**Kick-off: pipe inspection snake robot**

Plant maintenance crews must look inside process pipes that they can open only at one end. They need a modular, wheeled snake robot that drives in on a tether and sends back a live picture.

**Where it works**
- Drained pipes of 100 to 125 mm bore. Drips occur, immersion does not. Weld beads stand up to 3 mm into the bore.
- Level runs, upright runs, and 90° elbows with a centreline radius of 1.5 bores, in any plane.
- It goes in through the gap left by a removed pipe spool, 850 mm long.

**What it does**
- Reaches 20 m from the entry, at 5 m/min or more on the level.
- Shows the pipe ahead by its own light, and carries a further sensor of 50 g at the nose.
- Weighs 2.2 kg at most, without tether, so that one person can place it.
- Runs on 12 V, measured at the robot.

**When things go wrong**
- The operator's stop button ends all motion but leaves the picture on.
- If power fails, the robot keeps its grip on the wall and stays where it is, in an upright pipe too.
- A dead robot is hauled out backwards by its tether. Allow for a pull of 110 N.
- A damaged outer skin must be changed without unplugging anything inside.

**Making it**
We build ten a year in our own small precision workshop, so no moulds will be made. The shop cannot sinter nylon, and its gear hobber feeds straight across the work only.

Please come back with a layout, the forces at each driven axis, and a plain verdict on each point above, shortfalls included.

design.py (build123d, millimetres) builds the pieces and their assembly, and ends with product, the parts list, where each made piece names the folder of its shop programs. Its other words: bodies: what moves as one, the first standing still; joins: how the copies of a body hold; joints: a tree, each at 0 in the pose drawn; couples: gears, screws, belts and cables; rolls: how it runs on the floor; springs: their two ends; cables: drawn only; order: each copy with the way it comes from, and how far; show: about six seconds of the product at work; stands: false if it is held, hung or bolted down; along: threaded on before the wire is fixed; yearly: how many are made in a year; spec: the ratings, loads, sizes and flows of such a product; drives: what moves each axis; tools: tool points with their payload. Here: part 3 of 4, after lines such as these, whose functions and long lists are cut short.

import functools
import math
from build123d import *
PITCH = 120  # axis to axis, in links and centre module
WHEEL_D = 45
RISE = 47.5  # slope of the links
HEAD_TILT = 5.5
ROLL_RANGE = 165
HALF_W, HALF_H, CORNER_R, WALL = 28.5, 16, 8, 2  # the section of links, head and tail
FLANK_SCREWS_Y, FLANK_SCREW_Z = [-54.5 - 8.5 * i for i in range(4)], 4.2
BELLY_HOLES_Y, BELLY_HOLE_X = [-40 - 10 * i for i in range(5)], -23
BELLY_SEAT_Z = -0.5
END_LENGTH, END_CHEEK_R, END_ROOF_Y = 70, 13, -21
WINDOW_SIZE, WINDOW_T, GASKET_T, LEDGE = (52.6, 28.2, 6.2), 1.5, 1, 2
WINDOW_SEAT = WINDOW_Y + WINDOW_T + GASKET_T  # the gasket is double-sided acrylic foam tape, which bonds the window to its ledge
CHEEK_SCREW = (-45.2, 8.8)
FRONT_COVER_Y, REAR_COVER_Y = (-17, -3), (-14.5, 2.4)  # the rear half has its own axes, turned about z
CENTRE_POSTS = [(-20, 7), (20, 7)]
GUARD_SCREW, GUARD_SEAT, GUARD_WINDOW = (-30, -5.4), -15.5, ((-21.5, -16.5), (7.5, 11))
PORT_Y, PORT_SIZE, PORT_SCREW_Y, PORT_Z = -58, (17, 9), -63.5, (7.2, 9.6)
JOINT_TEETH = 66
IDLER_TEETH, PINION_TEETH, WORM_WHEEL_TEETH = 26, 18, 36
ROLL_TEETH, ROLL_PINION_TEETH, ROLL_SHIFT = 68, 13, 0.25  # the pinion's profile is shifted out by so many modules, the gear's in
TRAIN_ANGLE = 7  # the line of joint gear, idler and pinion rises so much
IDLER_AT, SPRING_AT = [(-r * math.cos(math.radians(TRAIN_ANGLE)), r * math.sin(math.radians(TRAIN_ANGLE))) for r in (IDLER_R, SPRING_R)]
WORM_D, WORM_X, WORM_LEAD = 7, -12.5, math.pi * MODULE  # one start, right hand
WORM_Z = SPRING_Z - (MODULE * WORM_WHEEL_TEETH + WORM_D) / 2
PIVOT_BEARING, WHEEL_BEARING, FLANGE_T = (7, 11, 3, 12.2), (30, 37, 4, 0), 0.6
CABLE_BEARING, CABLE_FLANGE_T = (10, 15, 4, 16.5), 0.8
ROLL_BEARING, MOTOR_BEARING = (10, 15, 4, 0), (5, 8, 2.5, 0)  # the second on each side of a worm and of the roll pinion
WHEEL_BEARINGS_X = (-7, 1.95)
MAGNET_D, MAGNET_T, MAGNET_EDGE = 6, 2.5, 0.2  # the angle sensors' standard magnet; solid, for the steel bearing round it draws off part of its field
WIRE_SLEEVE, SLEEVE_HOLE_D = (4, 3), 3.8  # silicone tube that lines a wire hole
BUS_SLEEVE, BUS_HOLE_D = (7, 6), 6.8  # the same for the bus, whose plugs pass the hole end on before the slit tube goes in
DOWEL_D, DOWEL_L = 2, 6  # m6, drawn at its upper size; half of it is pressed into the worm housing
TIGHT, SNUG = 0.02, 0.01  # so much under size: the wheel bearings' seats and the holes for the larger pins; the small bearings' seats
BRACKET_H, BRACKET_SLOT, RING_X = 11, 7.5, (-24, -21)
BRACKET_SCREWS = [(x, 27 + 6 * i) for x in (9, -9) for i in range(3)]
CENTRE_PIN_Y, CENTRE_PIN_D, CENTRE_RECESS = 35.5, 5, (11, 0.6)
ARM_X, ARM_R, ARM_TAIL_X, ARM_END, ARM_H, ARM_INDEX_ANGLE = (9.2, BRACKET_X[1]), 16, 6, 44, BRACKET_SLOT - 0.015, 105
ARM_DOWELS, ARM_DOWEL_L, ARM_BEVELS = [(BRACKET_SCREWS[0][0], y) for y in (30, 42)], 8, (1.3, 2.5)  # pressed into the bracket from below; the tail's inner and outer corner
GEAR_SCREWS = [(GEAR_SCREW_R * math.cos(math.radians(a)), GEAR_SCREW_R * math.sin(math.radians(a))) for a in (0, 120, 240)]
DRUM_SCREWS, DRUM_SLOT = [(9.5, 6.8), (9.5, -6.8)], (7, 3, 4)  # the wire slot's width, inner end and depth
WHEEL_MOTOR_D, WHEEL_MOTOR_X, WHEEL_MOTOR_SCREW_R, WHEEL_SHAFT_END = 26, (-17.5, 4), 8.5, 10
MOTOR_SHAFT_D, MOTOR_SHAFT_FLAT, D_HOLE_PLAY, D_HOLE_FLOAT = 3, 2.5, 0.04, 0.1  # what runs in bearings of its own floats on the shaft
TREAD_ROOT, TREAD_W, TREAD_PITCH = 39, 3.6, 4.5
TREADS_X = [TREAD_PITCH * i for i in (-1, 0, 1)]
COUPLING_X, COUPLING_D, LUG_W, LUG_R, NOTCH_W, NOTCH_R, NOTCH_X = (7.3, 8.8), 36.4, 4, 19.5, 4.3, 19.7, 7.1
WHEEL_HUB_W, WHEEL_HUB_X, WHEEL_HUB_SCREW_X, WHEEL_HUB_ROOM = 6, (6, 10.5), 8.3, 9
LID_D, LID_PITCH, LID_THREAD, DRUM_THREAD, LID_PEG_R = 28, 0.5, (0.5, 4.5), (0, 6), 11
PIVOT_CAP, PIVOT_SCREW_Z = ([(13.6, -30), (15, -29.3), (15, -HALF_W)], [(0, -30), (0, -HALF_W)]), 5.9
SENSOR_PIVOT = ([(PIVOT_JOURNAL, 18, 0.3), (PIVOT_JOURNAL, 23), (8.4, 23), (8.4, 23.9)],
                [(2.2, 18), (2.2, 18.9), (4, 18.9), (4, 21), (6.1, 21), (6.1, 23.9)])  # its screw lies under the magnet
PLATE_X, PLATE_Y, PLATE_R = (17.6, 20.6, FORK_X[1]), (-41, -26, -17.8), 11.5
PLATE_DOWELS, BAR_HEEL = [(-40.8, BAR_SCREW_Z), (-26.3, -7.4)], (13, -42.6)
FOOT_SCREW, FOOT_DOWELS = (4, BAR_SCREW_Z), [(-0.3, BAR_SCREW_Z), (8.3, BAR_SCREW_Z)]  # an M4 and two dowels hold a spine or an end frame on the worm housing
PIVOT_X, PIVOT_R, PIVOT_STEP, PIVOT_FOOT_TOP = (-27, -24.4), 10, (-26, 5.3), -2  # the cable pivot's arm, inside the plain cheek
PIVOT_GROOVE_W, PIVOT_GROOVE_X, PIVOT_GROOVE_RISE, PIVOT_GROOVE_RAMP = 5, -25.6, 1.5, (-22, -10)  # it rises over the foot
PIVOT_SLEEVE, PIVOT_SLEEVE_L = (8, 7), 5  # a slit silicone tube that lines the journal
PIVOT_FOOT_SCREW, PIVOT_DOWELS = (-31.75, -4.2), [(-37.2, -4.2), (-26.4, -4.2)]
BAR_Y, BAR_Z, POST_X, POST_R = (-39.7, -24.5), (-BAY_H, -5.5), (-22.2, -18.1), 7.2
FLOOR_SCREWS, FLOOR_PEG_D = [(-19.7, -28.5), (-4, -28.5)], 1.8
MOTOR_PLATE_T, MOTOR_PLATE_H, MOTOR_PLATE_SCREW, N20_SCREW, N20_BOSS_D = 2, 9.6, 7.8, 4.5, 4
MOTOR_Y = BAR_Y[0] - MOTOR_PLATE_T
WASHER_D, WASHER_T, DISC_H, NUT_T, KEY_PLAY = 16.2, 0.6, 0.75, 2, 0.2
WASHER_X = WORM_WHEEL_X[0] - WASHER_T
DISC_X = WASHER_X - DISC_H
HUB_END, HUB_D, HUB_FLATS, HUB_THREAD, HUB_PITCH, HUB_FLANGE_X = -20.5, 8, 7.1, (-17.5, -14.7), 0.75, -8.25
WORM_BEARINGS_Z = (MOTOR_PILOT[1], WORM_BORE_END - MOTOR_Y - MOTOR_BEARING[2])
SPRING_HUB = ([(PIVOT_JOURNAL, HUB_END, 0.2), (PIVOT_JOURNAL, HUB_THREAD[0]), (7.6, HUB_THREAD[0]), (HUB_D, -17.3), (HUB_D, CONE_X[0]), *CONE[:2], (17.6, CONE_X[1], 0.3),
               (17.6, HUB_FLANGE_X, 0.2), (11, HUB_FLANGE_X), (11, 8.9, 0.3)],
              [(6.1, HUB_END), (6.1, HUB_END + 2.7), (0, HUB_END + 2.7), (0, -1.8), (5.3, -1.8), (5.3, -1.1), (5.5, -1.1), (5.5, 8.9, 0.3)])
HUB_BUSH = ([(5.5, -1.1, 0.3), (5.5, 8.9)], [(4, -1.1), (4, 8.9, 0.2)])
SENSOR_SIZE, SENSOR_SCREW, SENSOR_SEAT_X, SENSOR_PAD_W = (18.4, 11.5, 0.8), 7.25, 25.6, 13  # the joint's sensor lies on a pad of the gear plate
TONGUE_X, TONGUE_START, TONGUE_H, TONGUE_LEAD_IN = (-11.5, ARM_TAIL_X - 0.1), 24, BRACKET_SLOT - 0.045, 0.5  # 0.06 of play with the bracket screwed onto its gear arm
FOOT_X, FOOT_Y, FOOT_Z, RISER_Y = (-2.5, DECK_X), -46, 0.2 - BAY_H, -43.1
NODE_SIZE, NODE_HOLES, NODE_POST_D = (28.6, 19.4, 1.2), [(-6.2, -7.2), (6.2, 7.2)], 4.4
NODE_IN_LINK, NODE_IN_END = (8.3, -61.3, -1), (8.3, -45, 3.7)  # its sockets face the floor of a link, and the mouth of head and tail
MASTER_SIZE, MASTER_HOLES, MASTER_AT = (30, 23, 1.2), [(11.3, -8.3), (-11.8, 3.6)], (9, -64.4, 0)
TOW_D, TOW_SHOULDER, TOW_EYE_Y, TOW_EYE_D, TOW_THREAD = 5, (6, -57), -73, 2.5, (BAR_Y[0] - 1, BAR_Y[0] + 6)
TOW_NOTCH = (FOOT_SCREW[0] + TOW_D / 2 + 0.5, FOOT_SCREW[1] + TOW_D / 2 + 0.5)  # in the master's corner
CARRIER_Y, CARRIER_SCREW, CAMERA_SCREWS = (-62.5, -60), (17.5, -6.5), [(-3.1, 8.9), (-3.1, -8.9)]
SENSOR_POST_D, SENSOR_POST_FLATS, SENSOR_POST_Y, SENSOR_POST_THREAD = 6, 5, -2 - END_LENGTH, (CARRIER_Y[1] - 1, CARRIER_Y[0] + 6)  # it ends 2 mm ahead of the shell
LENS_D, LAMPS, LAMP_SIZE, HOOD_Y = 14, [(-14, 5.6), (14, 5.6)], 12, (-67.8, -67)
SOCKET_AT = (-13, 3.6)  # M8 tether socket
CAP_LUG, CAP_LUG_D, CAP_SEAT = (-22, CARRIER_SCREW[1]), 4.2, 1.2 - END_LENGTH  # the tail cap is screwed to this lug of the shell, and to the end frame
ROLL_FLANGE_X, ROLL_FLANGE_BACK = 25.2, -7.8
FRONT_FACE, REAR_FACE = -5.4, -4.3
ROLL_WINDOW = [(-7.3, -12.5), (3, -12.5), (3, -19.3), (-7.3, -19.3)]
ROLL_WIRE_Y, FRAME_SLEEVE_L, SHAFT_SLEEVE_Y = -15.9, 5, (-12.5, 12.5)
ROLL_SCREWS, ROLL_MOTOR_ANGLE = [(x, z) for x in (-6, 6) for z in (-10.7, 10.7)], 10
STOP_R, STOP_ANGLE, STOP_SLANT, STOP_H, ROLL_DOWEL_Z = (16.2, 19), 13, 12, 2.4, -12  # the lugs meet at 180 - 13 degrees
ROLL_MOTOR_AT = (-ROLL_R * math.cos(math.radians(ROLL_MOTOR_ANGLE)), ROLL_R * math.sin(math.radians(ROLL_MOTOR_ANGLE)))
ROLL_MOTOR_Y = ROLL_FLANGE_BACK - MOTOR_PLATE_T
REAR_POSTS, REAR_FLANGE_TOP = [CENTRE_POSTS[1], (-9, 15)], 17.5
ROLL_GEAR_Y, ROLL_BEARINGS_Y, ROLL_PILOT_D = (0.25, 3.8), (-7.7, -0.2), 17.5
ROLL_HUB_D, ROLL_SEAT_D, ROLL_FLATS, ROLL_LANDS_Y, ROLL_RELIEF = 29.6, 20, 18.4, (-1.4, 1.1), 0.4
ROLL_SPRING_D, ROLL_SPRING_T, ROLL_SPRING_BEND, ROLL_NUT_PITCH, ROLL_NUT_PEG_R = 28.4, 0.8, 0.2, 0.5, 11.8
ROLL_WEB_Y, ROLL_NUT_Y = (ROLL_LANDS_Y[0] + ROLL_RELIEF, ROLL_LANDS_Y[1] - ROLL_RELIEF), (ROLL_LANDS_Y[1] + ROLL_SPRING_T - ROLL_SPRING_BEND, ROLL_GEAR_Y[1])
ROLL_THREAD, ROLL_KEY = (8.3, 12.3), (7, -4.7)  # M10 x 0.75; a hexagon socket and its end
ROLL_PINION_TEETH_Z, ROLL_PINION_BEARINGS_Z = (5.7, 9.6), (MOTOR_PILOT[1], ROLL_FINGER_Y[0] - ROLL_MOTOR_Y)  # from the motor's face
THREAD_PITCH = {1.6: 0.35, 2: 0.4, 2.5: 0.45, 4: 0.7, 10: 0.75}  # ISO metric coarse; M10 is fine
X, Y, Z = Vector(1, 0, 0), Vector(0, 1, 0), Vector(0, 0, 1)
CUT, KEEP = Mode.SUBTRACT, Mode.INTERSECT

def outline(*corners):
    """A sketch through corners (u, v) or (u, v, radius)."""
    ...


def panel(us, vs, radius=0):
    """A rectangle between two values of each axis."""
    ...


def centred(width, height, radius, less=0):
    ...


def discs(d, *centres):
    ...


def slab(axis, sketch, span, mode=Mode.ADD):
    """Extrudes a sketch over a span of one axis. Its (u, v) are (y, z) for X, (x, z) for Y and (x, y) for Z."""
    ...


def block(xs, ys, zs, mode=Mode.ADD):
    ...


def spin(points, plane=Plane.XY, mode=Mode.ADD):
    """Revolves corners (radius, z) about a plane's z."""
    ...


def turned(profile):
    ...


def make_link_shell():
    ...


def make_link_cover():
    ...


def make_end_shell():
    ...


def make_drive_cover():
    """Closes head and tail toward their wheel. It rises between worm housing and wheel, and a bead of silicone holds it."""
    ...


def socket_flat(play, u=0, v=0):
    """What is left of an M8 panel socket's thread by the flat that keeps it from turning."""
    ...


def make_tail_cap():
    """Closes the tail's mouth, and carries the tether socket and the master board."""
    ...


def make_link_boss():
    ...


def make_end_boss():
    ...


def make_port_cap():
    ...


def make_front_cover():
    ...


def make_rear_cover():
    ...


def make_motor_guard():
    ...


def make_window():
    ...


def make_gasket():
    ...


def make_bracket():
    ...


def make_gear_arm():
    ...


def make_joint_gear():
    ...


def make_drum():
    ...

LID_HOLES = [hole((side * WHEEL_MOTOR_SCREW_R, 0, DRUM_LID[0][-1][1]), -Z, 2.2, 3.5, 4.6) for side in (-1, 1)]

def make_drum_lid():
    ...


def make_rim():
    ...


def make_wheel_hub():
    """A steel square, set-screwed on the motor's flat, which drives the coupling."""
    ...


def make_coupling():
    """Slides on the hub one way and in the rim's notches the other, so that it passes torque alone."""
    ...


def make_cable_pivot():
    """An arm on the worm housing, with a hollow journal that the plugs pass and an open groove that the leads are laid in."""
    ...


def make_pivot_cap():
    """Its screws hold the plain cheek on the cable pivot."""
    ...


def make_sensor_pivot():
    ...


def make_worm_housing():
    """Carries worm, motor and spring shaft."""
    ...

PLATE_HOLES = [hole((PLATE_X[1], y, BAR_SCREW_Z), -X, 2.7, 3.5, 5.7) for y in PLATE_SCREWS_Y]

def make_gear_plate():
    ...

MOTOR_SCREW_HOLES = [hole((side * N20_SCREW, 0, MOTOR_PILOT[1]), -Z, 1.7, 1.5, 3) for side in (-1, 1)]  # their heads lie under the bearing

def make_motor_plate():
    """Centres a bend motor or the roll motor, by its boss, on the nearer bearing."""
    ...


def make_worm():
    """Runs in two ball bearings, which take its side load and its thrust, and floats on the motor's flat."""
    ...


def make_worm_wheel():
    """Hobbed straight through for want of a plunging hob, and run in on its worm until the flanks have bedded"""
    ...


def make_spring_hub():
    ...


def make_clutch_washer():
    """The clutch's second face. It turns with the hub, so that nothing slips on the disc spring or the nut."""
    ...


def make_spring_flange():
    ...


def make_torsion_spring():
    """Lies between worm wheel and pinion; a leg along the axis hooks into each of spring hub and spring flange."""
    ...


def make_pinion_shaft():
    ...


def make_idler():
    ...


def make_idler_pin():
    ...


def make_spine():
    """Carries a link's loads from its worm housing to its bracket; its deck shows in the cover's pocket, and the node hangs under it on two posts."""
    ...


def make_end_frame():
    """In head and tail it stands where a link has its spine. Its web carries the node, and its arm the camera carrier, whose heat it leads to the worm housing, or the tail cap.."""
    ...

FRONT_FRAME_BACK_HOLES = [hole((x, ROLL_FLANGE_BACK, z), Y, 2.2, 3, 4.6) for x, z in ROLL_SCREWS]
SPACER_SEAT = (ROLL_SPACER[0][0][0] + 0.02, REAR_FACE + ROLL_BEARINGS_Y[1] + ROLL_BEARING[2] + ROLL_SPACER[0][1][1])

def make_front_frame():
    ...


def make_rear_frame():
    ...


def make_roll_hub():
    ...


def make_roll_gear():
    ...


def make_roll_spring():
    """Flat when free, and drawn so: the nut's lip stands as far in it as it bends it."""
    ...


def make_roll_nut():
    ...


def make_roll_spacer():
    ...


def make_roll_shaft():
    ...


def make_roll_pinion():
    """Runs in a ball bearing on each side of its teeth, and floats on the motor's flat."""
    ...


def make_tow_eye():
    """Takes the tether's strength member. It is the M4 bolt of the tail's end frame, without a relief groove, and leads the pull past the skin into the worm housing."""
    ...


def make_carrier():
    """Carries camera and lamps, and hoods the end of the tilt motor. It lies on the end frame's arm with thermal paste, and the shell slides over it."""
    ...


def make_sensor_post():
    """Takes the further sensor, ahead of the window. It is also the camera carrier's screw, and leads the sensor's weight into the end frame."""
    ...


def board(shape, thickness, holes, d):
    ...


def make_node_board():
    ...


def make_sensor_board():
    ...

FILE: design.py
def make_master_board():
    w, h = MASTER_SIZE[0] / 2, MASTER_SIZE[1] / 2
    u, v = CARRIER_SCREW[0] - MASTER_AT[0] - 3, -CARRIER_SCREW[1] - 3  # notch for the cap's post
    tow_u, tow_v = TOW_NOTCH[0] - MASTER_AT[0], -TOW_NOTCH[1]
    return board(outline((-w, -h, 2), (w, -h, 4), (w, v, 1), (u, v, 1), (u, h, 1), (tow_u, h, 1), (tow_u, tow_v, 1), (-w, tow_v, 1)), MASTER_SIZE[2], MASTER_HOLES, 2.2)


# ================================================================ bought parts
def bearing(bore, d, width, flange, flange_t=FLANGE_T):
    """Inner and outer ring of a shielded ball bearing; the flange, if any, lies on z = 0."""
    race = bore + 0.35 * (d - bore)
    with BuildPart() as inner:
        turned(([(race, 0), (race, width)], [(bore, 0, 0.2), (bore, width, 0.2)]))
    with BuildPart() as outer:
        start = [(flange, 0), (flange, flange_t), (d, flange_t)] if flange else [(d, 0, 0.2)]
        lip = d - 0.35 * (d - bore)
        turned(([*start, (d, width, 0.2)], [(lip, 0), (lip, 0.3), (race + 0.1, 0.3), (race + 0.1, width - 0.3), (lip, width - 0.3), (lip, width)]))
    return inner.part, outer.part


def screw(d, length, head, height, drive, sunk=False, dome=0.0, point=0.12):
    """A screw whose head bears on z = 0; a countersunk one has its top there. drive: a hexagon's width, "slot" or "cross"."""
    top = 0 if sunk else height
    cap = [(head / 2, 0), (d / 2, (d - head) / 2)] if sunk else [(head / 2 - dome, height), (head / 2, height - dome), (head / 2, 0), (d / 2, 0)]
    with BuildPart() as part:
        spin([(0, top), *cap, (d / 2, point * d - length), (d / 2 - min(point, 0.35) * d, -length), (0, -length)])
        with BuildSketch(Plane.XY.offset(top)):
            if drive == "slot":
                Rectangle(head, 0.25 * d)
            elif drive == "cross":
                with PolarLocations(0, 2, angular_range=180):
                    Rectangle(0.5 * head, 0.2 * d)
            else:
                RegularPolygon(drive / 2, 6, major_radius=False)
        extrude(amount=-0.5 * height, mode=CUT)
    return part.part


def cap_screw(d, length):  # ISO 4762
    return screw(d, length, {2: 3.8, 4: 7}[d], d, 0.75 * d, dome=0.1 * d)


def flat_screw(d, length):  # ISO 10642
    return screw(d, length, 2.24 * d, 0.62 * d, {2: 1.3, 2.5: 1.5}[d], sunk=True)


def pan_screw(d, length):  # ISO 7045
    return screw(d, length, 2 * d, 0.8 * d, "cross", dome=0.35 * d)


def tapping_screw(length):
    return screw(1.9, length, 3.6, 1.55, "cross", dome=0.6, point=0.8)


def small_tapper(length):
    return screw(1.6, length, 2.8, 0.8, "cross", sunk=True, point=0.6)


def set_screw(d, length):  # ISO 4026
    with BuildPart() as part:
        spin([(0, 0), (d / 2, 0), (d / 2, 0.2 - length), (d / 2 - 0.2, -length), (0, -length)])
        with BuildSketch():
            RegularPolygon(0.35, 6, major_radius=False)
        extrude(amount=-0.8, mode=CUT)
    return part.part


def pin(d, length, edge):
    with BuildPart() as part:
        turned(([(d, 0, edge), (d, length, edge)], [(0, 0), (0, length)]))
    return part.part


def panel_nut(d, flats):
    with BuildPart() as nut:
        with BuildSketch():
            RegularPolygon(flats / 2, 6, major_radius=False)
            Circle(d / 2, mode=CUT)
        extrude(amount=NUT_T)
    return nut.part


def make_disc_spring():
    """DIN 2093 B 16 x 8.2 x 0.6, 1.05 high when free, drawn as the nut presses it."""
    with BuildPart() as disc:
        spin([(4.1, 0), (8, DISC_H - 0.6), (8, DISC_H), (4.1, 0.6)])
    return disc.part


def sleeve(profile):
    """A plain bush, or a length of tube."""
    with BuildPart() as part:
        turned(profile)
    return part.part


def tube(length, size=WIRE_SLEEVE):
    return sleeve(([(size[0], 0), (size[0], length)], [(size[1], 0), (size[1], length)]))


def make_magnet():
    with BuildPart() as magnet:
        Cylinder(MAGNET_D / 2, MAGNET_T, align=(Align.CENTER, Align.CENTER, Align.MIN))
        fillet(magnet.edges().filter_by(GeomType.CIRCLE), MAGNET_EDGE)
    return magnet.part


def make_tread():
    with BuildPart() as tread:
        spin([(TREAD_ROOT / 2, -TREAD_W / 2, 0.3), (WHEEL_D / 2, -TREAD_W / 2, 0.6), (WHEEL_D / 2, TREAD_W / 2, 0.6), (TREAD_ROOT / 2, TREAD_W / 2, 0.3)])
    return tread.part


def d_shaft(start, flat, end):
    """A gearmotor's 3 mm shaft, with its flat toward +y."""
    with BuildPart() as shaft:
        slab("Z", discs(MOTOR_SHAFT_D), (start, end))
        block((-2, 2), (MOTOR_SHAFT_FLAT - MOTOR_SHAFT_D / 2, 2), (flat, end), CUT)
    return shaft.part


def make_wheel_motor():
    rear, front = WHEEL_MOTOR_X
    with BuildPart() as motor:
        turned(([(WHEEL_MOTOR_D - 1, rear, 0.5), (WHEEL_MOTOR_D - 1, rear + 3), (WHEEL_MOTOR_D, rear + 3), (WHEEL_MOTOR_D, front, 0.3), (6, front), (6, front + 1.2)],
                [(0, rear), (0, front - 3), (MOTOR_SHAFT_D + 0.06, front - 3), (MOTOR_SHAFT_D + 0.06, front + 1.2)]))
        slab("Z", discs(2, (-WHEEL_MOTOR_SCREW_R, 0), (WHEEL_MOTOR_SCREW_R, 0)), (front - 4, front), CUT)
    return motor.part


def micro_motor(encoder):
    """An N20 gearmotor with the 9 mm gearbox of all ratios up to 380:1, its front on z = 0 and its screws along x."""
    gears, back = 9, -24
    with BuildPart() as motor:
        for z in (-1.5, -gears):  # plates of the open gearbox
            block((-6, 6), (-5, 5), (z, z + 1.5))
        slab("Z", discs(2, (4.9, -3.9), (-4.9, 3.9)), (-gears, 0))
        slab("Z", discs(5.8, (-1.8, -1.8)), (1 - gears, -5))
        slab("Z", discs(N20_BOSS_D), (0, 0.8))
        slab("Z", discs(12) & panel((-6.5, 6.5), (-5, 5)), (back, -gears))
        slab("Z", discs(5), (back - 1, back))
        for side in (-1, 1):  # tags: through the encoder's board, or bent over
            block((4 * side - 0.2, 4 * side + 0.2), (-0.9, 0.9), (back - (1.5 if encoder else 0.8), back))
        if encoder:
            block((-6, 6), (-5, 5), (back - 2.5, back - 1.5))
            slab("Z", discs(7.6), (back - 4.5, back - 2.5))
        slab("Z", discs(MOTOR_SHAFT_D + 0.06), (-2, 1), CUT)
        slab("Z", discs(1.6, (-N20_SCREW, 0), (N20_SCREW, 0)), (-2, 0), CUT)
    return motor.part


def make_camera():
    """A board camera with an M12 x 0.5 lens."""
    rear = CARRIER_Y[1]
    with BuildPart() as camera:
        slab("Y", panel((-5.6, 5.6), (-11, 11), 1), (rear, rear + 2))
        slab("Y", centred(11, 11, 1), (rear + 2, rear + 3.8))
        slab("Y", discs(LENS_D), (rear - 3.5, rear))
        slab("Y", discs(LENS_D - 2), (rear - 4.3, rear))
        slab("Y", discs(LENS_D - 0.6), (rear - 7.5, rear - 4.3))
        slab("Y", discs(2, *CAMERA_SCREWS), (rear, rear + 2), CUT)
    return camera.part


def make_lamp_base():
    with BuildPart() as base:
        slab("Y", centred(LAMP_SIZE, LAMP_SIZE, 0.8), (-1, 0))
    return base.part


def make_lamp():
    with BuildPart() as lamp:
        slab("Y", discs(7.6), (-1.8, -1))
    return lamp.part


def make_socket():
    """M8 panel socket, its collar on z = 0."""
    with BuildPart() as socket:
        turned(([(6, -8), (6, -5.5), (8, -5.5), (8, 0), (11, 0), (11, 2, 0.3), (9.5, 2), (9.5, 6, 0.3)], [(0, -8), (0, 5), (5.5, 5), (5.5, 1), (8, 1), (8, 6)]))
        slab("Z", discs(9) - socket_flat(0), (-8, 0), CUT)
    return socket.part


# ================================================================ places
def across(y=0.0, z=0.0, x=0.0, turn=0.0):
    """Lays a piece's z along the module's x, and its x along y."""
    return Plane((x, y, z), x_dir=Y, z_dir=X).location * Rot(0, 0, turn)


def along(x=0.0, y=0.0, z=0.0, turn=0.0):
    """Lays a piece's z along the module's y, with its y up."""
    return Plane((x, y, z), x_dir=-X, z_dir=Y).location * Rot(0, 0, turn)


def upright(x, y, z):
    """A board that stands across a module, its top toward +y."""
    return Plane((x, y, z), x_dir=X, z_dir=Y).location


def toward_mouth(x, y, z):
    """A board that stands across a module, its top toward -y."""
    return Plane((x, y, z), x_dir=X, z_dir=-Y).location


def toward_floor(x, y, z):
    """A board that lies in a module, its top toward -z."""
    return Plane((x, y, z), x_dir=X, z_dir=-Z).location


def facing(way, *points):
    """Screws at those points, with their heads toward way."""
    return [Plane(p, x_dir=Y if abs(way.X) else X, z_dir=way).location for p in points]


def meshing(angle, teeth, toward, other):
    """The angle of a tooth of the other gear, which lies toward that angle from a gear with a tooth at angle."""
    return (toward + 180 + 180 / other - (angle - toward) * teeth / other) % (360 / other)


def each(modules, places, piece):
    """A copy at each place in each module."""
    return [module * place * piece for module in modules for place in (places if isinstance(places, list) else [places])]


HERE, BACK = Location(), Pos(0, -PITCH, 0)
FRONT = Pos(0, 0, WHEEL_D / 2)
REAR = FRONT * Rot(0, 0, 180)


def chain(half, tilt):
    """Forks and wheel units of one half, from the centre outward."""
    forks, wheels = [], [half * Pos(0, -PITCH / 2, 0)]
    for bend in (-RISE, 2 * RISE, -RISE - tilt):
        forks.append(wheels[-1] * Rot(bend, 0, 0))
        wheels.append(forks[-1] * BACK)
    return forks, wheels[:3]


(FRONT_FORKS, FRONT_WHEELS), (REAR_FORKS, REAR_WHEELS) = chain(FRONT, HEAD_TILT), chain(REAR, 0)
FORKS, WHEELS = FRONT_FORKS[::-1] + REAR_FORKS, FRONT_WHEELS[::-1] + REAR_WHEELS  # at joints 1 to 6
BENDS = [-RISE - HEAD_TILT, 2 * RISE, -RISE, -RISE, 2 * RISE, -RISE]
HEAD, TAIL, LINKS, ENDS = FORKS[0], FORKS[5], FORKS[1:5], [FORKS[0], FORKS[5]]
IDLER_TURNS = [meshing(-bend, JOINT_TEETH, 180 - TRAIN_ANGLE, IDLER_TEETH) for bend in BENDS]
IDLERS = [fork * across(*IDLER_AT, turn=turn) for fork, turn in zip(FORKS, IDLER_TURNS)]
SHAFTS = [fork * across(*SPRING_AT, turn=meshing(turn, IDLER_TEETH, 180 - TRAIN_ANGLE, PINION_TEETH)) for fork, turn in zip(FORKS, IDLER_TURNS)]
MOTORS = [fork * along(WORM_X, MOTOR_Y, WORM_Z) for fork in FORKS]
DRUMS = [wheel * across() for wheel in WHEELS]
NODE_PLACES = [toward_mouth(*NODE_IN_END), *4 * [toward_floor(*NODE_IN_LINK)], toward_mouth(*NODE_IN_END)]
NODES = [fork * place for fork, place in zip(FORKS, NODE_PLACES)]
JOINT_SENSOR, SPRING_SENSOR = across(x=SENSOR_SEAT_X + SENSOR_SIZE[2], turn=90) * Rot(180, 0, 0), across(*SPRING_AT, x=POST_X[0] - SENSOR_SIZE[2])
SENSOR_SCREWS = [Pos(side * SENSOR_SCREW, 0, 0) * Rot(180, 0, 0) for side in (-1, 1)]
MASTER = TAIL * upright(*MASTER_AT)
ROLL_MOTOR = REAR * along(ROLL_MOTOR_AT[0], ROLL_MOTOR_Y, ROLL_MOTOR_AT[1], turn=90)
ROLL_ROTOR = ROLL_MOTOR * Rot(0, 0, meshing(0, ROLL_TEETH, ROLL_MOTOR_ANGLE, ROLL_PINION_TEETH) - 90)
SET_SCREW_L = 2
SET_SCREW_Y = MOTOR_SHAFT_FLAT - MOTOR_SHAFT_D / 2 + SET_SCREW_L

if __name__ == "__main__":
    pivot_inner, pivot_outer = bearing(*PIVOT_BEARING)
    wheel_inner, wheel_outer = bearing(*WHEEL_BEARING)
    cable_inner, cable_outer = bearing(*CABLE_BEARING, CABLE_FLANGE_T)
    roll_inner, roll_outer = bearing(*ROLL_BEARING)
    motor_inner, motor_outer = bearing(*MOTOR_BEARING)
    roll_bearings, roll_pinion_bearings = [along(y=y) for y in ROLL_BEARINGS_Y], [Pos(0, 0, z) for z in ROLL_PINION_BEARINGS_Z]

    motor_screws, plate_screws = facing(Z, *[h["at"] - 0.1 * Z for h in MOTOR_SCREW_HOLES]), facing(-Z, *[(side * MOTOR_PLATE_SCREW, 0, 0) for side in (-1, 1)])
    motor_screw, dowel = screw(1.6, 2.5, 2.8, 0.8, "cross", sunk=True), pin(DOWEL_D + SNUG, DOWEL_L, 0.2)
    cable_bearing, sensor_bearing = across(x=RING_X[0]), across(x=PLATE_X[1] - FLANGE_T)
    hub_bearing, pinion_bearing = across(*SPRING_AT, x=HUB_THREAD[0]) * Rot(180, 0, 0), across(*SPRING_AT, x=PLATE_X[0] - FLANGE_T)
    worm_bearings, wheel_bearings = [Pos(0, 0, z) for z in WORM_BEARINGS_Z], [Pos(0, 0, x) for x in WHEEL_BEARINGS_X]
    magnet, micro_shaft, sensor_board = make_magnet(), d_shaft(-4.95, 1, 10), make_sensor_board()
    m2x6, m2_5x6, m1_6x4, m4x12, grub = flat_screw(2, 6), flat_screw(2.5, 6), pan_screw(1.6, 4), cap_screw(4, 12), set_screw(1.6, SET_SCREW_L)
    foot_screw, foot_dowels = facing(-Y, (FOOT_SCREW[0], FOOT_Y, FOOT_SCREW[1])), [along(x, BAR_Y[0] - DOWEL_L / 2, z) for x, z in FOOT_DOWELS]
    assembly = Compound(children=[
        FRONT * make_front_frame(),  # Front frame-1
        REAR * make_rear_frame(),  # Rear frame-1
        *each([FRONT, REAR], across(ROLL_WIRE_Y, x=TONGUE_X[0]), tube(FRAME_SLEEVE_L, BUS_SLEEVE)),  # Frame sleeve
        FRONT * along(y=SHAFT_SLEEVE_Y[0]) * tube(SHAFT_SLEEVE_Y[1] - SHAFT_SLEEVE_Y[0], BUS_SLEEVE),  # Shaft sleeve-1
        FRONT * make_front_cover(),  # Front cover-1
        REAR * make_rear_cover(),  # Rear cover-1
        *each([FRONT], facing(-Y, *[(x, FRONT_COVER_Y[0], z) for x, z in CENTRE_POSTS]), cap_screw(2, 12)),  # Front cover screw
        *each([REAR], facing(-Y, *[(x, REAR_COVER_Y[0], z) for x, z in REAR_POSTS]), pan_screw(2, 10)),  # Rear cover screw
        FRONT * along() * make_roll_hub(),  # Roll hub-1
        FRONT * along() * make_roll_gear(),  # Roll gear-1
        FRONT * along(y=ROLL_LANDS_Y[1]) * make_roll_spring(),  # Roll spring-1
        FRONT * along() * make_roll_nut(),  # Roll nut-1
        *each([FRONT], facing(-Y, *[h["at"] for h in FRONT_FRAME_BACK_HOLES]), m2x6),  # Roll gear screw
        *each([FRONT], roll_bearings, roll_inner),  # Roll bearing inner
        *each([FRONT], roll_bearings, roll_outer),  # Roll bearing outer
        *each([FRONT], [along(y=y + ROLL_BEARING[2]) for y in ROLL_BEARINGS_Y], make_roll_spacer()),  # Roll spacer
        FRONT * along() * make_roll_shaft(),  # Roll shaft-1
        FRONT * along(0, ROLL_FLANGE_BACK + 0.2, ROLL_DOWEL_Z) * dowel,  # Roll gear dowel-1
        ROLL_MOTOR * micro_motor(encoder=True),  # Roll motor-1
        ROLL_ROTOR * micro_shaft,  # Roll motor shaft-1
        *each([ROLL_MOTOR], motor_screws, motor_screw),  # Roll motor screw
        *each([ROLL_MOTOR], plate_screws, pan_screw(1.6, 5)),  # Roll plate screw
        ROLL_ROTOR * make_roll_pinion(),  # Roll pinion-1
        *each([ROLL_MOTOR], roll_pinion_bearings, motor_inner),  # Roll pinion bearing inner
        *each([ROLL_MOTOR], roll_pinion_bearings, motor_outer),  # Roll pinion bearing outer
        REAR * make_motor_guard(),  # Motor guard-1
        *each([REAR], facing(-X, (GUARD_SEAT, *GUARD_SCREW)), pan_screw(2, 8)),  # Guard screw
        *each(WHEELS, HERE, make_bracket()),  # Bracket
        *each(WHEELS, HERE, make_gear_arm()),  # Gear arm
        *each(WHEELS, [Pos(x, y, -BRACKET_H) for x, y in ARM_DOWELS], pin(DOWEL_D + SNUG, ARM_DOWEL_L, 0.2)),  # Arm dowel
        *each(WHEELS, facing(Z, *[(x, y, BRACKET_H) for x, y in BRACKET_SCREWS]), screw(2, 2 * BRACKET_H, 3.8, 1.2, "slot", sunk=True)),  # Bracket screw
        *each(WHEELS, Pos(0, CENTRE_PIN_Y, -BRACKET_H + 0.5), pin(CENTRE_PIN_D, 20, 0.5)),  # Centre pin
        *each(DRUMS, HERE, make_joint_gear()),  # Joint gear
        *each(WHEELS, facing(-X, *[(ARM_X[0], y, z) for y, z in GEAR_SCREWS]), flat_screw(2, 10)),  # Gear screw
        *each(DRUMS, HERE, make_drum()),  # Drum
        *each(WHEELS, facing(-X, *[(RING_X[0], y, z) for y, z in DRUM_SCREWS]), m2x6),  # Drum screw
        *each(DRUMS, HERE, make_drum_lid()),  # Drum lid
        *each(DRUMS, HERE, make_wheel_motor()),  # Wheel motor
        *each(DRUMS, HERE, d_shaft(WHEEL_MOTOR_X[1] - 2.9, WHEEL_MOTOR_X[1] + 2, WHEEL_SHAFT_END)),  # Wheel motor shaft
        *each(DRUMS, facing(Z, *[h["at"] for h in LID_HOLES]), m2x6),  # Lid screw
        *each(DRUMS, wheel_bearings, wheel_inner),  # Wheel bearing inner
        *each(DRUMS, wheel_bearings, wheel_outer),  # Wheel bearing outer
        *each(DRUMS, HERE, make_rim()),  # Rim
        *each(DRUMS, [Pos(0, 0, x) for x in TREADS_X], make_tread()),  # Tread
        *each(DRUMS, HERE, make_wheel_hub()),  # Wheel hub
        *each(DRUMS, facing(Y, (0, SET_SCREW_Y, WHEEL_HUB_SCREW_X)), grub),  # Hub set screw
        *each(DRUMS, Pos(0, 0, COUPLING_X[0]), make_coupling()),  # Coupling
        *each(WHEELS, cable_bearing, cable_inner),  # Cable bearing inner
        *each(WHEELS, cable_bearing, cable_outer),  # Cable bearing outer
        *each(FORKS, HERE, make_cable_pivot()),  # Cable pivot
        *each(FORKS, facing(-X, (PIVOT_X[0], *PIVOT_FOOT_SCREW)), flat_screw(2.5, 8)),  # Cable pivot screw
        *each(FORKS, [across(y, z, POST_X[0] - DOWEL_L / 2) for y, z in PIVOT_DOWELS], dowel),  # Pivot dowel
        *each(FORKS, across(x=PIVOT_GROOVE_X), tube(PIVOT_SLEEVE_L, PIVOT_SLEEVE)),  # Pivot sleeve
        *each(FORKS, across(), make_pivot_cap()),  # Pivot cap
        *each(FORKS, facing(-X, *[(PIVOT_CAP[0][0][1], 0, side * PIVOT_SCREW_Z) for side in (-1, 1)]), screw(1.6, 5, 3, 0.96, "slot", sunk=True)),  # Pivot cap screw
        *each(FORKS, sensor_bearing, pivot_inner),  # Sensor bearing inner
        *each(FORKS, sensor_bearing, pivot_outer),  # Sensor bearing outer
        *each(DRUMS, HERE, make_sensor_pivot()),  # Sensor pivot
        *each(DRUMS, Pos(0, 0, SENSOR_PIVOT[1][1][1]), cap_screw(2, 4)),  # Sensor pivot screw
        *each(DRUMS, Pos(0, 0, SENSOR_PIVOT[1][4][1]), magnet),  # Joint magnet
        *each(FORKS, JOINT_SENSOR, sensor_board),  # Joint sensor
        *each(FORKS, [JOINT_SENSOR * s for s in SENSOR_SCREWS], m1_6x4),  # Joint sensor screw
        *each(FORKS, HERE, make_worm_housing()),  # Worm housing
        *each(FORKS, HERE, make_gear_plate()),  # Gear plate
        *each(FORKS, facing(X, *[h["at"] for h in PLATE_HOLES]), flat_screw(2.5, 8)),  # Gear plate screw
        *each(FORKS, [across(y, z, PLATE_X[0] - DOWEL_L / 2) for y, z in PLATE_DOWELS], dowel),  # Plate dowel
        *each(IDLERS, HERE, make_idler()),  # Idler
        *each(FORKS, across(*IDLER_AT), make_idler_pin()),  # Idler pin
        *each(SHAFTS, HERE, make_pinion_shaft()),  # Pinion shaft
        *each(SHAFTS, HERE, make_spring_flange()),  # Spring flange
        *each(SHAFTS, HERE, make_torsion_spring()),  # Torsion spring
        *each(SHAFTS, HERE, make_spring_hub()),  # Spring hub
        *each(SHAFTS, HERE, sleeve(HUB_BUSH)),  # Hub bush
        *each(FORKS, across(*SPRING_AT, turn=180 / WORM_WHEEL_TEETH), make_worm_wheel()),  # Worm wheel
        *each(SHAFTS, Pos(0, 0, WASHER_X), make_clutch_washer()),  # Clutch washer
        *each(SHAFTS, Pos(0, 0, DISC_X), make_disc_spring()),  # Clutch spring
        *each(SHAFTS, Pos(0, 0, DISC_X - NUT_T), panel_nut(HUB_D, 10)),  # Clutch nut
        *each(SHAFTS, Pos(0, 0, SPRING_HUB[1][1][1] - MAGNET_T), magnet),  # Spring magnet
        *each(FORKS, hub_bearing, pivot_inner),  # Hub bearing inner
        *each(FORKS, hub_bearing, pivot_outer),  # Hub bearing outer
        *each(FORKS, pinion_bearing, pivot_inner),  # Pinion bearing inner
        *each(FORKS, pinion_bearing, pivot_outer),  # Pinion bearing outer
        *each(MOTORS, worm_bearings, motor_inner),  # Worm bearing inner
        *each(MOTORS, worm_bearings, motor_outer),  # Worm bearing outer
        *each(FORKS, SPRING_SENSOR, sensor_board),  # Spring sensor
        *each(FORKS, [SPRING_SENSOR * s for s in SENSOR_SCREWS], m1_6x4),  # Spring sensor screw
        *each(MOTORS, HERE, micro_motor(encoder=False)),  # Bend motor
        *each(MOTORS, HERE, micro_shaft),  # Bend motor shaft
        *each(MOTORS + [ROLL_MOTOR], HERE, make_motor_plate()),  # Motor plate
        *each(MOTORS, motor_screws, motor_screw),  # Bend motor screw
        *each(MOTORS, plate_screws, pan_screw(1.6, 6)),  # Motor plate screw
        *each(MOTORS, HERE, make_worm()),  # Worm
        *each(NODES, HERE, make_node_board()),  # Node board
        *each(NODES, [Pos(u, v, NODE_SIZE[2]) for u, v in NODE_HOLES], pan_screw(2, 5)),  # Node screw
        *each(LINKS, HERE, make_link_shell()),  # Link shell
        *each(LINKS, facing(-Z, (*FLOOR_SCREWS[0], -HALF_H)), m2_5x6),  # Link floor screw
        *each(LINKS, HERE, make_link_cover()),  # Link cover
        *each(LINKS, facing(X, *[(HALF_W, y, FLANK_SCREW_Z) for y in FLANK_SCREWS_Y]), small_tapper(6)),  # Flank screw
        *each(LINKS, facing(-X, (-HALF_W, *CHEEK_SCREW)), tapping_screw(6)),  # Cheek screw
        *each(LINKS, facing(-Z, *[(BELLY_HOLE_X, y, BELLY_SEAT_Z) for y in BELLY_HOLES_Y[1:]]), tapping_screw(6)),  # Belly screw
        *each(LINKS, across(), make_link_boss()),  # Link boss
        *each(LINKS, HERE, make_spine()),  # Spine
        *each(LINKS, foot_screw, m4x12),  # Spine screw
        *each(LINKS, foot_dowels, dowel),  # Spine dowel
        *each(LINKS, HERE, make_port_cap()),  # Port cap
        *each(LINKS, Pos(0, PORT_SCREW_Y, PORT_Z[0]), screw(4, 5, 7, 2.8, 2.5, dome=0.3)),  # Port screw
        *each(ENDS, HERE, make_end_frame()),  # End frame
        *each([HEAD], foot_screw, m4x12),  # End frame screw
        *each(ENDS, foot_dowels, dowel),  # End frame dowel
        *each(ENDS, HERE, make_end_shell()),  # End shell
        *each(ENDS, facing(-Z, *[(x, y, -HALF_H) for x, y in FLOOR_SCREWS]), m2_5x6),  # End floor screw
        *each(ENDS, HERE, make_drive_cover()),  # Drive cover
        *each(ENDS, across(), make_end_boss()),  # End boss
        HEAD * make_carrier(),  # Camera carrier-1
        HEAD * along(CARRIER_SCREW[0], 0, CARRIER_SCREW[1]) * make_sensor_post(),  # Sensor post-1
        *each([HEAD], [along(x, CARRIER_Y[0], z) for x, z in LAMPS], tube(CARRIER_Y[1] - CARRIER_Y[0])),  # Lamp sleeve
        HEAD * make_camera(),  # Camera-1
        *each([HEAD], facing(-Y, *[(x, CARRIER_Y[0], z) for x, z in CAMERA_SCREWS]), screw(2, 5, 3.8, 1.3, "slot", dome=0.3)),  # Camera screw
        *each([HEAD], [Pos(x, CARRIER_Y[0], z) for x, z in LAMPS], make_lamp_base()),  # Lamp base
        *each([HEAD], [Pos(x, CARRIER_Y[0], z) for x, z in LAMPS], make_lamp()),  # Lamp
        HEAD * toward_mouth(0, WINDOW_SEAT, 0) * make_gasket(),  # Gasket-1
        HEAD * toward_mouth(0, WINDOW_SEAT - GASKET_T, 0) * make_window(),  # Window-1
        TAIL * make_tail_cap(),  # Tail cap-1
        *each([TAIL], facing(-Y, (CAP_LUG[0], CAP_SEAT, CAP_LUG[1])), tapping_screw(13)),  # Tail cap screw
        *each([TAIL], facing(-Y, (CARRIER_SCREW[0], CAP_SEAT, CARRIER_SCREW[1])), pan_screw(2, 12)),  # Tail frame screw
        *each([TAIL], facing(-Y, (SOCKET_AT[0], 0.2 - END_LENGTH, SOCKET_AT[1])), make_socket()),  # Tether socket
        TAIL * along(SOCKET_AT[0], WINDOW_SEAT, SOCKET_AT[1]) * panel_nut(8, 10),  # Socket nut-1
        TAIL * along(FOOT_SCREW[0], 0, FOOT_SCREW[1]) * make_tow_eye(),  # Tow eye-1
        MASTER * make_master_board(),  # Master board-1
        *each([MASTER], facing(Z, *[(u, v, MASTER_SIZE[2]) for u, v in MASTER_HOLES]), tapping_screw(5)),  # Master screw
    ])


# ================================================================ product
YELLOW, BRIGHT, PALE = "#d99a06 paint", "aluminium", "#d6d4cc anodised aluminium"
ALUMINIUM, STAINLESS, BRONZE, ACETAL = "aluminium 6061-T6", "stainless steel 303", "phosphor bronze", "acetal (POM)"
HARD_STAINLESS, GEAR_STEEL, SPRING_STEEL, FLANK_HRC = "stainless steel 420", "alloy steel 42CrMo4", "stainless spring steel 301", 48
FORK_BODIES = ["head", "link 1", "link 2", "link 3", "link 4", "tail"]
WHEEL_CARRIERS = ["link 1", "link 2", "centre front", "centre rear", "link 3", "link 4"]
JOINTS = range(1, 7)


def made(name, material, finish, folder=None, **more):
    return {name: {"folder": folder or name.lower().replace(" ", "_"), "material": material, "finish": finish, **more}}


def bought(name, what, **more):
    return {name: {"bought": what, **more}}


def thread(male, d, pitch, start, end):
    return {"male": male, "d": d, "pitch": pitch, "from": list(start), "to": list(end)}


def special_screw(name, what, d, pitch, length, head=0.0):
    return bought(name, what, material="stainless steel", finish="steel", threads=[thread(True, d, pitch, (0, 0, -head), (0, 0, -length))])


def two_rings(name, what, grams):
    return {f"{name} {part}": {"bought": what, "material": "stainless steel", "finish": "steel", "grams": grams * share} for part, share in (("inner", 0.35), ("outer", 0.65))}


def gearmotor(name, what, grams, d, apart, front, deep):
    holes = [thread(False, d, THREAD_PITCH[d], (side * apart, 0, front), (side * apart, 0, front - deep)) for side in (-1, 1)]
    return bought(name, what, material="steel", finish="zinc steel", grams=grams - 0.6, threads=holes) | bought(f"{name} shaft", what, material="steel", finish="steel", grams=0.6)


MF117, MR85 = "flanged ball bearing MF117ZZ 7 x 11 x 3", "ball bearing MR85ZZ 5 x 8 x 2.5"
NUT, SILICONE = dict(material="brass", finish="nickel", grams=0.7), dict(material="silicone", finish="white rubber")
MAGNET = dict(what="disc magnet 6 x 2.5, magnetised across, neodymium N35", material="neodymium magnet", finish="nickel", grams=0.53)
PIECES = {
    **made("Link shell", "resin", YELLOW), **made("Link cover", "resin", YELLOW), **made("Link boss", "resin", YELLOW),
    **made("End shell", "resin", YELLOW), **made("Drive cover", "resin", YELLOW), **made("End boss", "resin", YELLOW), **made("Tail cap", "resin", YELLOW),
    **made("Front cover", "resin", YELLOW), **made("Rear cover", "resin", YELLOW), **made("Motor guard", "resin", "#b9bfcc paint"), **made("Port cap", "resin", "black paint"),
    **made("Window", "PC", "clear"), **made("Gasket", "foam", "black rubber"), **made("Camera carrier", ALUMINIUM, "#8c8c8a anodised aluminium"),
    **made("Bracket", ALUMINIUM, BRIGHT), **made("Gear arm", ALUMINIUM, BRIGHT), **made("Spine", ALUMINIUM, BRIGHT), **made("Cable pivot", ALUMINIUM, YELLOW),
    **made("Worm housing", ALUMINIUM, BRIGHT), **made("Gear plate", ALUMINIUM, PALE), **made("End frame", ALUMINIUM, BRIGHT), **made("Front frame", ALUMINIUM, BRIGHT),
    **made("Rear frame", ALUMINIUM, BRIGHT, threads=[thread(False, 10, THREAD_PITCH[10], (0, REAR_FACE - SPACER_SEAT[1], 0), (0, ROLL_WINDOW[0][1], 0))]),
    **made("Drum", ALUMINIUM, PALE, threads=[thread(False, LID_D, LID_PITCH, *[(0, 0, z) for z in DRUM_THREAD])]),
    **made("Drum lid", ALUMINIUM, PALE, threads=[thread(True, LID_D, LID_PITCH, *[(0, 0, z) for z in LID_THREAD])]),
    **made("Rim", ALUMINIUM, PALE), **made("Wheel hub", STAINLESS, "stainless steel"), **made("Coupling", ACETAL, "#e8e8e8 plastic"),
    **made("Joint gear", GEAR_STEEL, "nickel"), **made("Pivot cap", ACETAL, "#e8e8e8 plastic"), **made("Sensor pivot", STAINLESS, "stainless steel"),
    **made("Idler", HARD_STAINLESS, "stainless steel"), **made("Idler pin", BRONZE, "bronze"), **made("Pinion shaft", HARD_STAINLESS, "stainless steel"),
    **made("Spring flange", STAINLESS, "stainless steel"), **made("Torsion spring", SPRING_STEEL, "stainless steel"), **made("Clutch washer", SPRING_STEEL, "stainless steel"),
    **made("Spring hub", STAINLESS, "stainless steel", threads=[thread(True, HUB_D, HUB_PITCH, (0, 0, HUB_THREAD[0]), (0, 0, HUB_THREAD[1]))]),
    **made("Worm wheel", BRONZE, "bronze"), **made("Worm", STAINLESS, "stainless steel"), **made("Motor plate", "aluminium 7075-T6", PALE),
    **made("Roll gear", BRONZE, "bronze"), **made("Roll spacer", STAINLESS, "stainless steel"), **made("Roll pinion", STAINLESS, "stainless steel"),
    **made("Roll hub", STAINLESS, "stainless steel", threads=[thread(True, ROLL_SEAT_D, ROLL_NUT_PITCH, *[(0, 0, z) for z in (ROLL_LANDS_Y[1], ROLL_NUT_Y[1])])]),
    **made("Roll nut", BRONZE, "bronze", threads=[thread(False, ROLL_SEAT_D, ROLL_NUT_PITCH, *[(0, 0, z) for z in ROLL_NUT_Y])]), **made("Roll spring", SPRING_STEEL, "stainless steel", flexible=True),
    **made("Roll shaft", STAINLESS, "stainless steel", threads=[thread(True, 10, THREAD_PITCH[10], *[(0, 0, z) for z in ROLL_THREAD])]),
    **made("Tow eye", STAINLESS, "stainless steel", threads=[thread(True, 4, THREAD_PITCH[4], *[(0, 0, z) for z in TOW_THREAD])]),
    **made("Sensor post", STAINLESS, "stainless steel", threads=[thread(True, 2, THREAD_PITCH[2], *[(0, 0, z) for z in SENSOR_POST_THREAD])]),
    **made("Node board", "FR4", "green"), **made("Master board", "FR4", "green"), **made("Joint sensor", "FR4", "green", "sensor_board"), **made("Spring sensor", "FR4", "green", "sensor_board"),
    **gearmotor("Wheel motor", "flat DC gear motor 26 mm, 12 V, 112:1, 44 rpm, 0.1 N m, 0.18 N m peak, with 16-pulse encoder", 25, 2, WHEEL_MOTOR_SCREW_R, WHEEL_MOTOR_X[1], 4),
    **gearmotor("Bend motor", "micro metal gear motor N20, high power, 12 V, 298:1, 110 rpm, 0.05 N m, 0.065 N m at 0.2 A, tags bent over", 10, 1.6, N20_SCREW, 0, 1.5),
    **gearmotor("Roll motor", "micro metal gear motor N20, high power, 12 V, 380:1, 85 rpm, 0.1 N m, 0.25 N m at 0.43 A, with encoder", 11.5, 1.6, N20_SCREW, 0, 1.5),
    **two_rings("Wheel bearing", "thin ball bearing 6706-2RZ 30 x 37 x 4, non-contact seals", 7), **two_rings("Cable bearing", "flanged ball bearing F6700ZZ 10 x 15 x 4", 2.1),
    **two_rings("Sensor bearing", MF117, 0.8), **two_rings("Hub bearing", MF117, 0.8), **two_rings("Pinion bearing", MF117, 0.8), **two_rings("Worm bearing", MR85, 0.35),
    **two_rings("Roll bearing", "ball bearing 6700ZZ 10 x 15 x 4", 1.9), **two_rings("Roll pinion bearing", MR85, 0.35),
    **bought("Tread", "square-section tyre ring for a 39 groove, 3 x 3.6, NBR 70", material="rubber NBR", finish="#6a6a68 rubber", grams=1.7),  # 37 inside when free, drawn stretched
    **bought("Clutch spring", "disc spring DIN 2093 B, 16 x 8.2 x 0.6, 410 N", material="spring steel 51CrV4", finish="phosphated, dark grey", grams=0.7, flexible=True),
    **bought("Clutch nut", "thin panel nut M8x0.75, hexagon 10, 2 thick, brass", **NUT, threads=[thread(False, HUB_D, HUB_PITCH, (0, 0, 0), (0, 0, NUT_T))]),
    **bought("Socket nut", "thin panel nut M8x0.5, hexagon 10, 2 thick, brass", **NUT, threads=[thread(False, 8, 0.5, (0, 0, 0), (0, 0, 2))]),
    **bought("Tether socket", "panel socket M8, 12 pins, front mount, with a flat, 30 V, 1 A", material="brass", finish="nickel", grams=4, threads=[thread(True, 8, 0.5, (0, 0, 0), (0, 0, -5.5))]),
    **bought("Camera", "board camera with M12 lens and balanced video output for twisted pair, 12 V 1 W", material="ABS", finish="#77777a plastic", grams=4,
             threads=[thread(False, 2, 0.4, (x, CARRIER_Y[1], z), (x, CARRIER_Y[1] + 2, z)) for x, z in CAMERA_SCREWS]),
    **bought("Lamp base", "COB LED module 12 x 12, 12 V 0.5 W, with its regulator", material="aluminium", finish="#9a9a98 paint", grams=0.4),
    **bought("Lamp", "COB LED module 12 x 12, 12 V 0.5 W, with its regulator", material="silicone", finish="#ffff30 plastic", grams=0.1),
    **bought("Joint magnet", **MAGNET), **bought("Spring magnet", **MAGNET),
    **bought("Hub bush", "plain polymer bush 4 x 5.5 x 10", material="PA6", finish="dark grey plastic", grams=0.16),
    **bought("Frame sleeve", "silicone tube 7 x 6, cut to 5", **SILICONE, grams=0.06), **bought("Lamp sleeve", "silicone tube 4 x 3, cut to 2.5", **SILICONE, grams=0.02),
    **bought("Shaft sleeve", "silicone tube 7 x 6, cut to 25", **SILICONE, grams=0.29), **bought("Pivot sleeve", "silicone tube 8 x 7, cut to 5", **SILICONE, grams=0.07),
    **bought("Centre pin", "ISO2338 5x20", finish="blackened steel"), **bought("Arm dowel", "ISO2338 2x8"), **bought("Roll gear dowel", "ISO2338 2x6"),
    **bought("Plate dowel", "ISO2338 2x6"), **bought("Pivot dowel", "ISO2338 2x6"), **bought("Spine dowel", "ISO2338 2x6"), **bought("End frame dowel", "ISO2338 2x6"),
    **bought("Gear screw", "ISO10642 M2x10"), **bought("Drum screw", "ISO10642 M2x6"), **bought("Lid screw", "ISO10642 M2x6"), **bought("Roll gear screw", "ISO10642 M2x6"),
    **bought("Gear plate screw", "ISO10642 M2.5x8"), **bought("Cable pivot screw", "ISO10642 M2.5x8"),
    **bought("Link floor screw", "ISO10642 M2.5x6"), **bought("End floor screw", "ISO10642 M2.5x6"),
    **bought("Sensor pivot screw", "ISO4762 M2x4"), **bought("Front cover screw", "ISO4762 M2x12"), **bought("Spine screw", "ISO4762 M4x12"), **bought("End frame screw", "ISO4762 M4x12"),
    **bought("Node screw", "ISO7045 M2x5"), **bought("Guard screw", "ISO7045 M2x8"), **bought("Rear cover screw", "ISO7045 M2x10"), **bought("Tail frame screw", "ISO7045 M2x12"),
    **bought("Joint sensor screw", "ISO7045 M1.6x4"), **bought("Motor plate screw", "ISO7045 M1.6x6"), **bought("Spring sensor screw", "ISO7045 M1.6x4"), **bought("Roll plate screw", "ISO7045 M1.6x5"),
    **bought("Hub set screw", "ISO4026 M1.6x2"), **bought("Master screw", "TAPPING 1.9x5"),
    **bought("Belly screw", "TAPPING 1.9x6"), **bought("Cheek screw", "TAPPING 1.9x6", finish="blackened steel"), **bought("Tail cap screw", "TAPPING 1.9x13"),
    **special_screw("Bracket screw", "slotted countersunk screw ISO 2009 M2x22", 2, 0.4, 22, 0.9),
    **special_screw("Bend motor screw", "countersunk precision screw M1.6x2.5, head 2.8, cross recess", 1.6, 0.35, 2.5, 0.6),
    **special_screw("Roll motor screw", "countersunk precision screw M1.6x2.5, head 2.8, cross recess", 1.6, 0.35, 2.5, 0.6),
    **special_screw("Pivot cap screw", "slotted countersunk screw ISO 2009 M1.6x5", 1.6, 0.35, 5, 0.7),
    **special_screw("Camera screw", "slotted cheese head screw ISO 1207 M2x5", 2, 0.4, 5),
    **special_screw("Port screw", "low head socket screw DIN 7984 M4x5", 4, 0.7, 5),
    **special_screw("Flank screw", "countersunk thread-forming screw for plastics 1.6x6", 1.6, -0.67, 6, 0.6),
}

# Copies in one module, where there is more than one; other screws and dowels go in pairs.
PER_MODULE = {"Bracket screw": 6, "Flank screw": 4, "Belly screw": 4, "Gear screw": 3, "Tread": 3, "Lamp base": 2, "Lamp": 2, "Lamp sleeve": 2, "Roll gear screw": 4,
              **{f"{name} bearing {part}": 2 for name in ("Wheel", "Worm", "Roll", "Roll pinion") for part in ("inner", "outer")}}
SINGLE = ("Roll gear dowel", "Sensor pivot screw", "Cable pivot screw", "Hub set screw", "Port screw", "Guard screw", "Link floor screw", "Cheek screw",
          "Spine screw", "End frame screw", "Tail cap screw", "Tail frame screw")


def copies(i, *names):
    """The copies of those pieces in the i-th module that has them."""
    counts = [PER_MODULE.get(n, 2 if n.endswith(("screw", "dowel")) and n not in SINGLE else 1) for n in names]
    return [f"{name}-{(i - 1) * count + k + 1}" for name, count in zip(names, counts) for k in range(count)]


def point(frame, *xyz):
    return [round(v, 3) for v in (frame * Pos(*xyz)).position]


def way(frame, direction):
    return [round(v, 6) for v in (frame * Pos(Vector(direction).normalized())).position - frame.position]


BODIES = {name: [] for name in ("centre front", "centre rear", *FORK_BODIES)}
BODIES["centre front"] += copies(1, "Front frame", "Frame sleeve", "Front cover", "Front cover screw", "Roll hub", "Roll gear", "Roll spring", "Roll nut", "Roll gear screw", "Roll gear dowel", "Roll bearing outer")
BODIES["centre rear"] += copies(1, "Rear frame", "Rear cover", "Rear cover screw", "Roll shaft", "Shaft sleeve", "Roll bearing inner", "Roll spacer", "Roll motor", "Roll motor screw",
                                "Roll plate screw", "Roll pinion bearing outer", "Motor guard", "Guard screw") + ["Roll spacer-2", "Frame sleeve-2", "Motor plate-7"]
BODIES["roll pinion"] = copies(1, "Roll pinion", "Roll motor shaft", "Roll pinion bearing inner")
BODIES["head"] += copies(1, "End frame screw", "Camera carrier", "Sensor post", "Camera", "Camera screw", "Lamp sleeve", "Lamp base", "Lamp", "Gasket", "Window")
BODIES["tail"] += copies(1, "Tail cap", "Tail cap screw", "Tail frame screw", "Tether socket", "Socket nut", "Tow eye", "Master board", "Master screw")

for i, fork, carrier in zip(JOINTS, FORK_BODIES, WHEEL_CARRIERS):
    BODIES[carrier] += copies(i, "Bracket", "Gear arm", "Arm dowel", "Bracket screw", "Centre pin", "Joint gear", "Gear screw", "Drum", "Drum screw", "Drum lid", "Wheel motor", "Lid screw",
                              "Wheel bearing inner", "Cable bearing outer", "Sensor bearing inner", "Sensor pivot", "Sensor pivot screw", "Joint magnet")
    BODIES[fork] += copies(i, "Worm housing", "Gear plate", "Gear plate screw", "Plate dowel", "Idler pin", "Hub bearing outer", "Pinion bearing outer", "Worm bearing outer",
                           "Sensor bearing outer", "Cable bearing inner", "Cable pivot", "Cable pivot screw", "Pivot dowel", "Pivot sleeve", "Pivot cap", "Pivot cap screw", "Joint sensor",
                           "Joint sensor screw", "Spring sensor", "Spring sensor screw", "Bend motor", "Motor plate", "Bend motor screw", "Motor plate screw", "Node board", "Node screw")
    BODIES[fork] += (copies(1 + i // 6, "End frame", "End frame dowel", "End shell", "End floor screw", "Drive cover", "End boss") if i in (1, 6) else
                     copies(i - 1, "Link shell", "Link floor screw", "Link cover", "Flank screw", "Belly screw", "Cheek screw", "Link boss", "Spine", "Spine screw", "Spine dowel", "Port cap", "Port screw"))
    BODIES[f"wheel {i}"] = copies(i, "Rim", "Tread", "Coupling", "Wheel hub", "Hub set screw", "Wheel bearing outer", "Wheel motor shaft")
    BODIES[f"idler {i}"] = copies(i, "Idler")
    BODIES[f"spring shaft {i}"] = copies(i, "Pinion shaft", "Spring flange", "Torsion spring", "Spring hub", "Hub bush", "Worm wheel", "Clutch washer", "Clutch spring", "Clutch nut", "Spring magnet",
                                         "Hub bearing inner", "Pinion bearing inner")
    BODIES[f"worm {i}"] = copies(i, "Worm", "Bend motor shaft", "Worm bearing inner")

# Of each small bearing one ring at most is pressed, by its own face; the other slides or is bonded.
# The wheel bearings' inner rings are a push fit only, their bores being up to 0.01 under size
PRESSED = [("Wheel bearing inner", "Drum"), ("Wheel bearing outer", "Rim"), ("Cable bearing outer", "Bracket"), ("Centre pin", "Bracket"), ("Arm dowel", "Bracket"), ("Idler pin", "Gear plate"),
           ("Sensor bearing outer", "Gear plate"), ("Pinion bearing outer", "Gear plate"), ("Hub bearing outer", "Worm housing"),
           ("Plate dowel", "Worm housing"), ("Pivot dowel", "Worm housing"), ("Pivot sleeve", "Cable pivot"), ("Spring flange", "Pinion shaft"), ("Hub bush", "Spring hub")]
GLUED = [("Joint magnet", "Sensor pivot"), ("Spring magnet", "Spring hub"),  # cyanoacrylate; a drop of debonder frees the joint's magnet, to reach the screw under it
         ("Clutch nut", "Spring hub"), ("Hub set screw", "Wheel hub"), ("Sensor pivot screw", "Joint gear")]  # threadlocker; a weak one on the nut, which a thin spanner resets with the skin off
JOINS = [[copy, f"{other}-{i}", how] for pairs, how in ((PRESSED, "press"), (GLUED, "glue")) for name, other in pairs for i in JOINTS for copy in copies(i, name)]
for i, (kind, k) in zip(JOINTS, [("End", 1), *[("Link", k) for k in range(1, 5)], ("End", 2)]):
    JOINS += [[copy, f"Worm housing-{i}", "press"] for copy in copies(k, "Spine dowel" if kind == "Link" else "End frame dowel")]
    JOINS += [[f"Worm bearing inner-{2 * i - 1}", f"Worm-{i}", "glue"], [f"Worm bearing outer-{2 * i}", f"Worm housing-{i}", "glue"]]  # retaining compound
    JOINS += [[f"{kind} boss-{k}", other, "glue"] for other in (f"{kind} shell-{k}", f"Gear plate-{i}")]  # a bead of silicone, prised off for service
JOINS += [[copy, f"{other}-1", "press"] for name, other in (("Roll bearing outer", "Roll hub"), ("Roll gear dowel", "Roll hub"),
                                                            ("Shaft sleeve", "Roll shaft"), ("Frame sleeve", "Front frame"), ("Lamp sleeve", "Camera carrier"))
          for copy in copies(1, name)]
JOINS += [["Frame sleeve-2", "Rear frame-1", "press"]]
JOINS += [[f"Drive cover-{k}", f"Worm housing-{i}", "glue"] for k, i in ((1, 1), (2, 6))]  # a bead of silicone, cut for service
JOINS += [["Roll pinion bearing outer-2", "Rear frame-1", "glue"]]  # retaining compound
JOINS += [["Roll shaft-1", "Rear frame-1", "glue"], ["Roll nut-1", "Roll hub-1", "glue"], ["Tow eye-1", "Worm housing-6", "glue"], ["Sensor post-1", "End frame-1", "glue"]]  # threadlocker
JOINS += [[copy, "Camera carrier-1", "glue"] for copy in copies(1, "Lamp base")] + [["Gasket-1", "End shell-1", "glue"], ["Window-1", "Gasket-1", "glue"]]


def hinge(name, on, moves, frame, axis, **more):
    return {"name": name, "type": "hinge", "on": on, "moves": moves, "at": point(frame, 0, 0, 0), "axis": way(frame, axis), **more}


HINGES = [hinge("twist", "centre front", "centre rear", FRONT, Y, range=[-ROLL_RANGE, ROLL_RANGE]), hinge("roll pinion", "centre rear", "roll pinion", ROLL_MOTOR, -Z)]
COUPLES = [{"follows": "roll pinion", "drive": "twist", "ratio": ROLL_TEETH / ROLL_PINION_TEETH, "between": ["Roll pinion-1", "Roll gear-1"]}]
# Half the robot, held out level, takes 1.37 N m at J3, 1.15 at J4 and 1.21 at the twist: over rated and under peak. In use the pipe carries that weight.
# All teeth, the worms and the idlers' pins are run in, and packed with PTFE gear grease, NLGI 2.
# The twist has its motor's 0.1 N m, or 0.25 at the bridge's current limit, times 68 / 13, less 5 % in the mesh.
# A harder twist from outside slips the roll gear at 1.3 N m, which is 0.24 N m at the gearbox.
DRIVES = [{"joint": "twist", "by": ["Roll motor-1", "Roll motor shaft-1"], "rated": 0.5, "peak": 1.24, "speed": 75}]
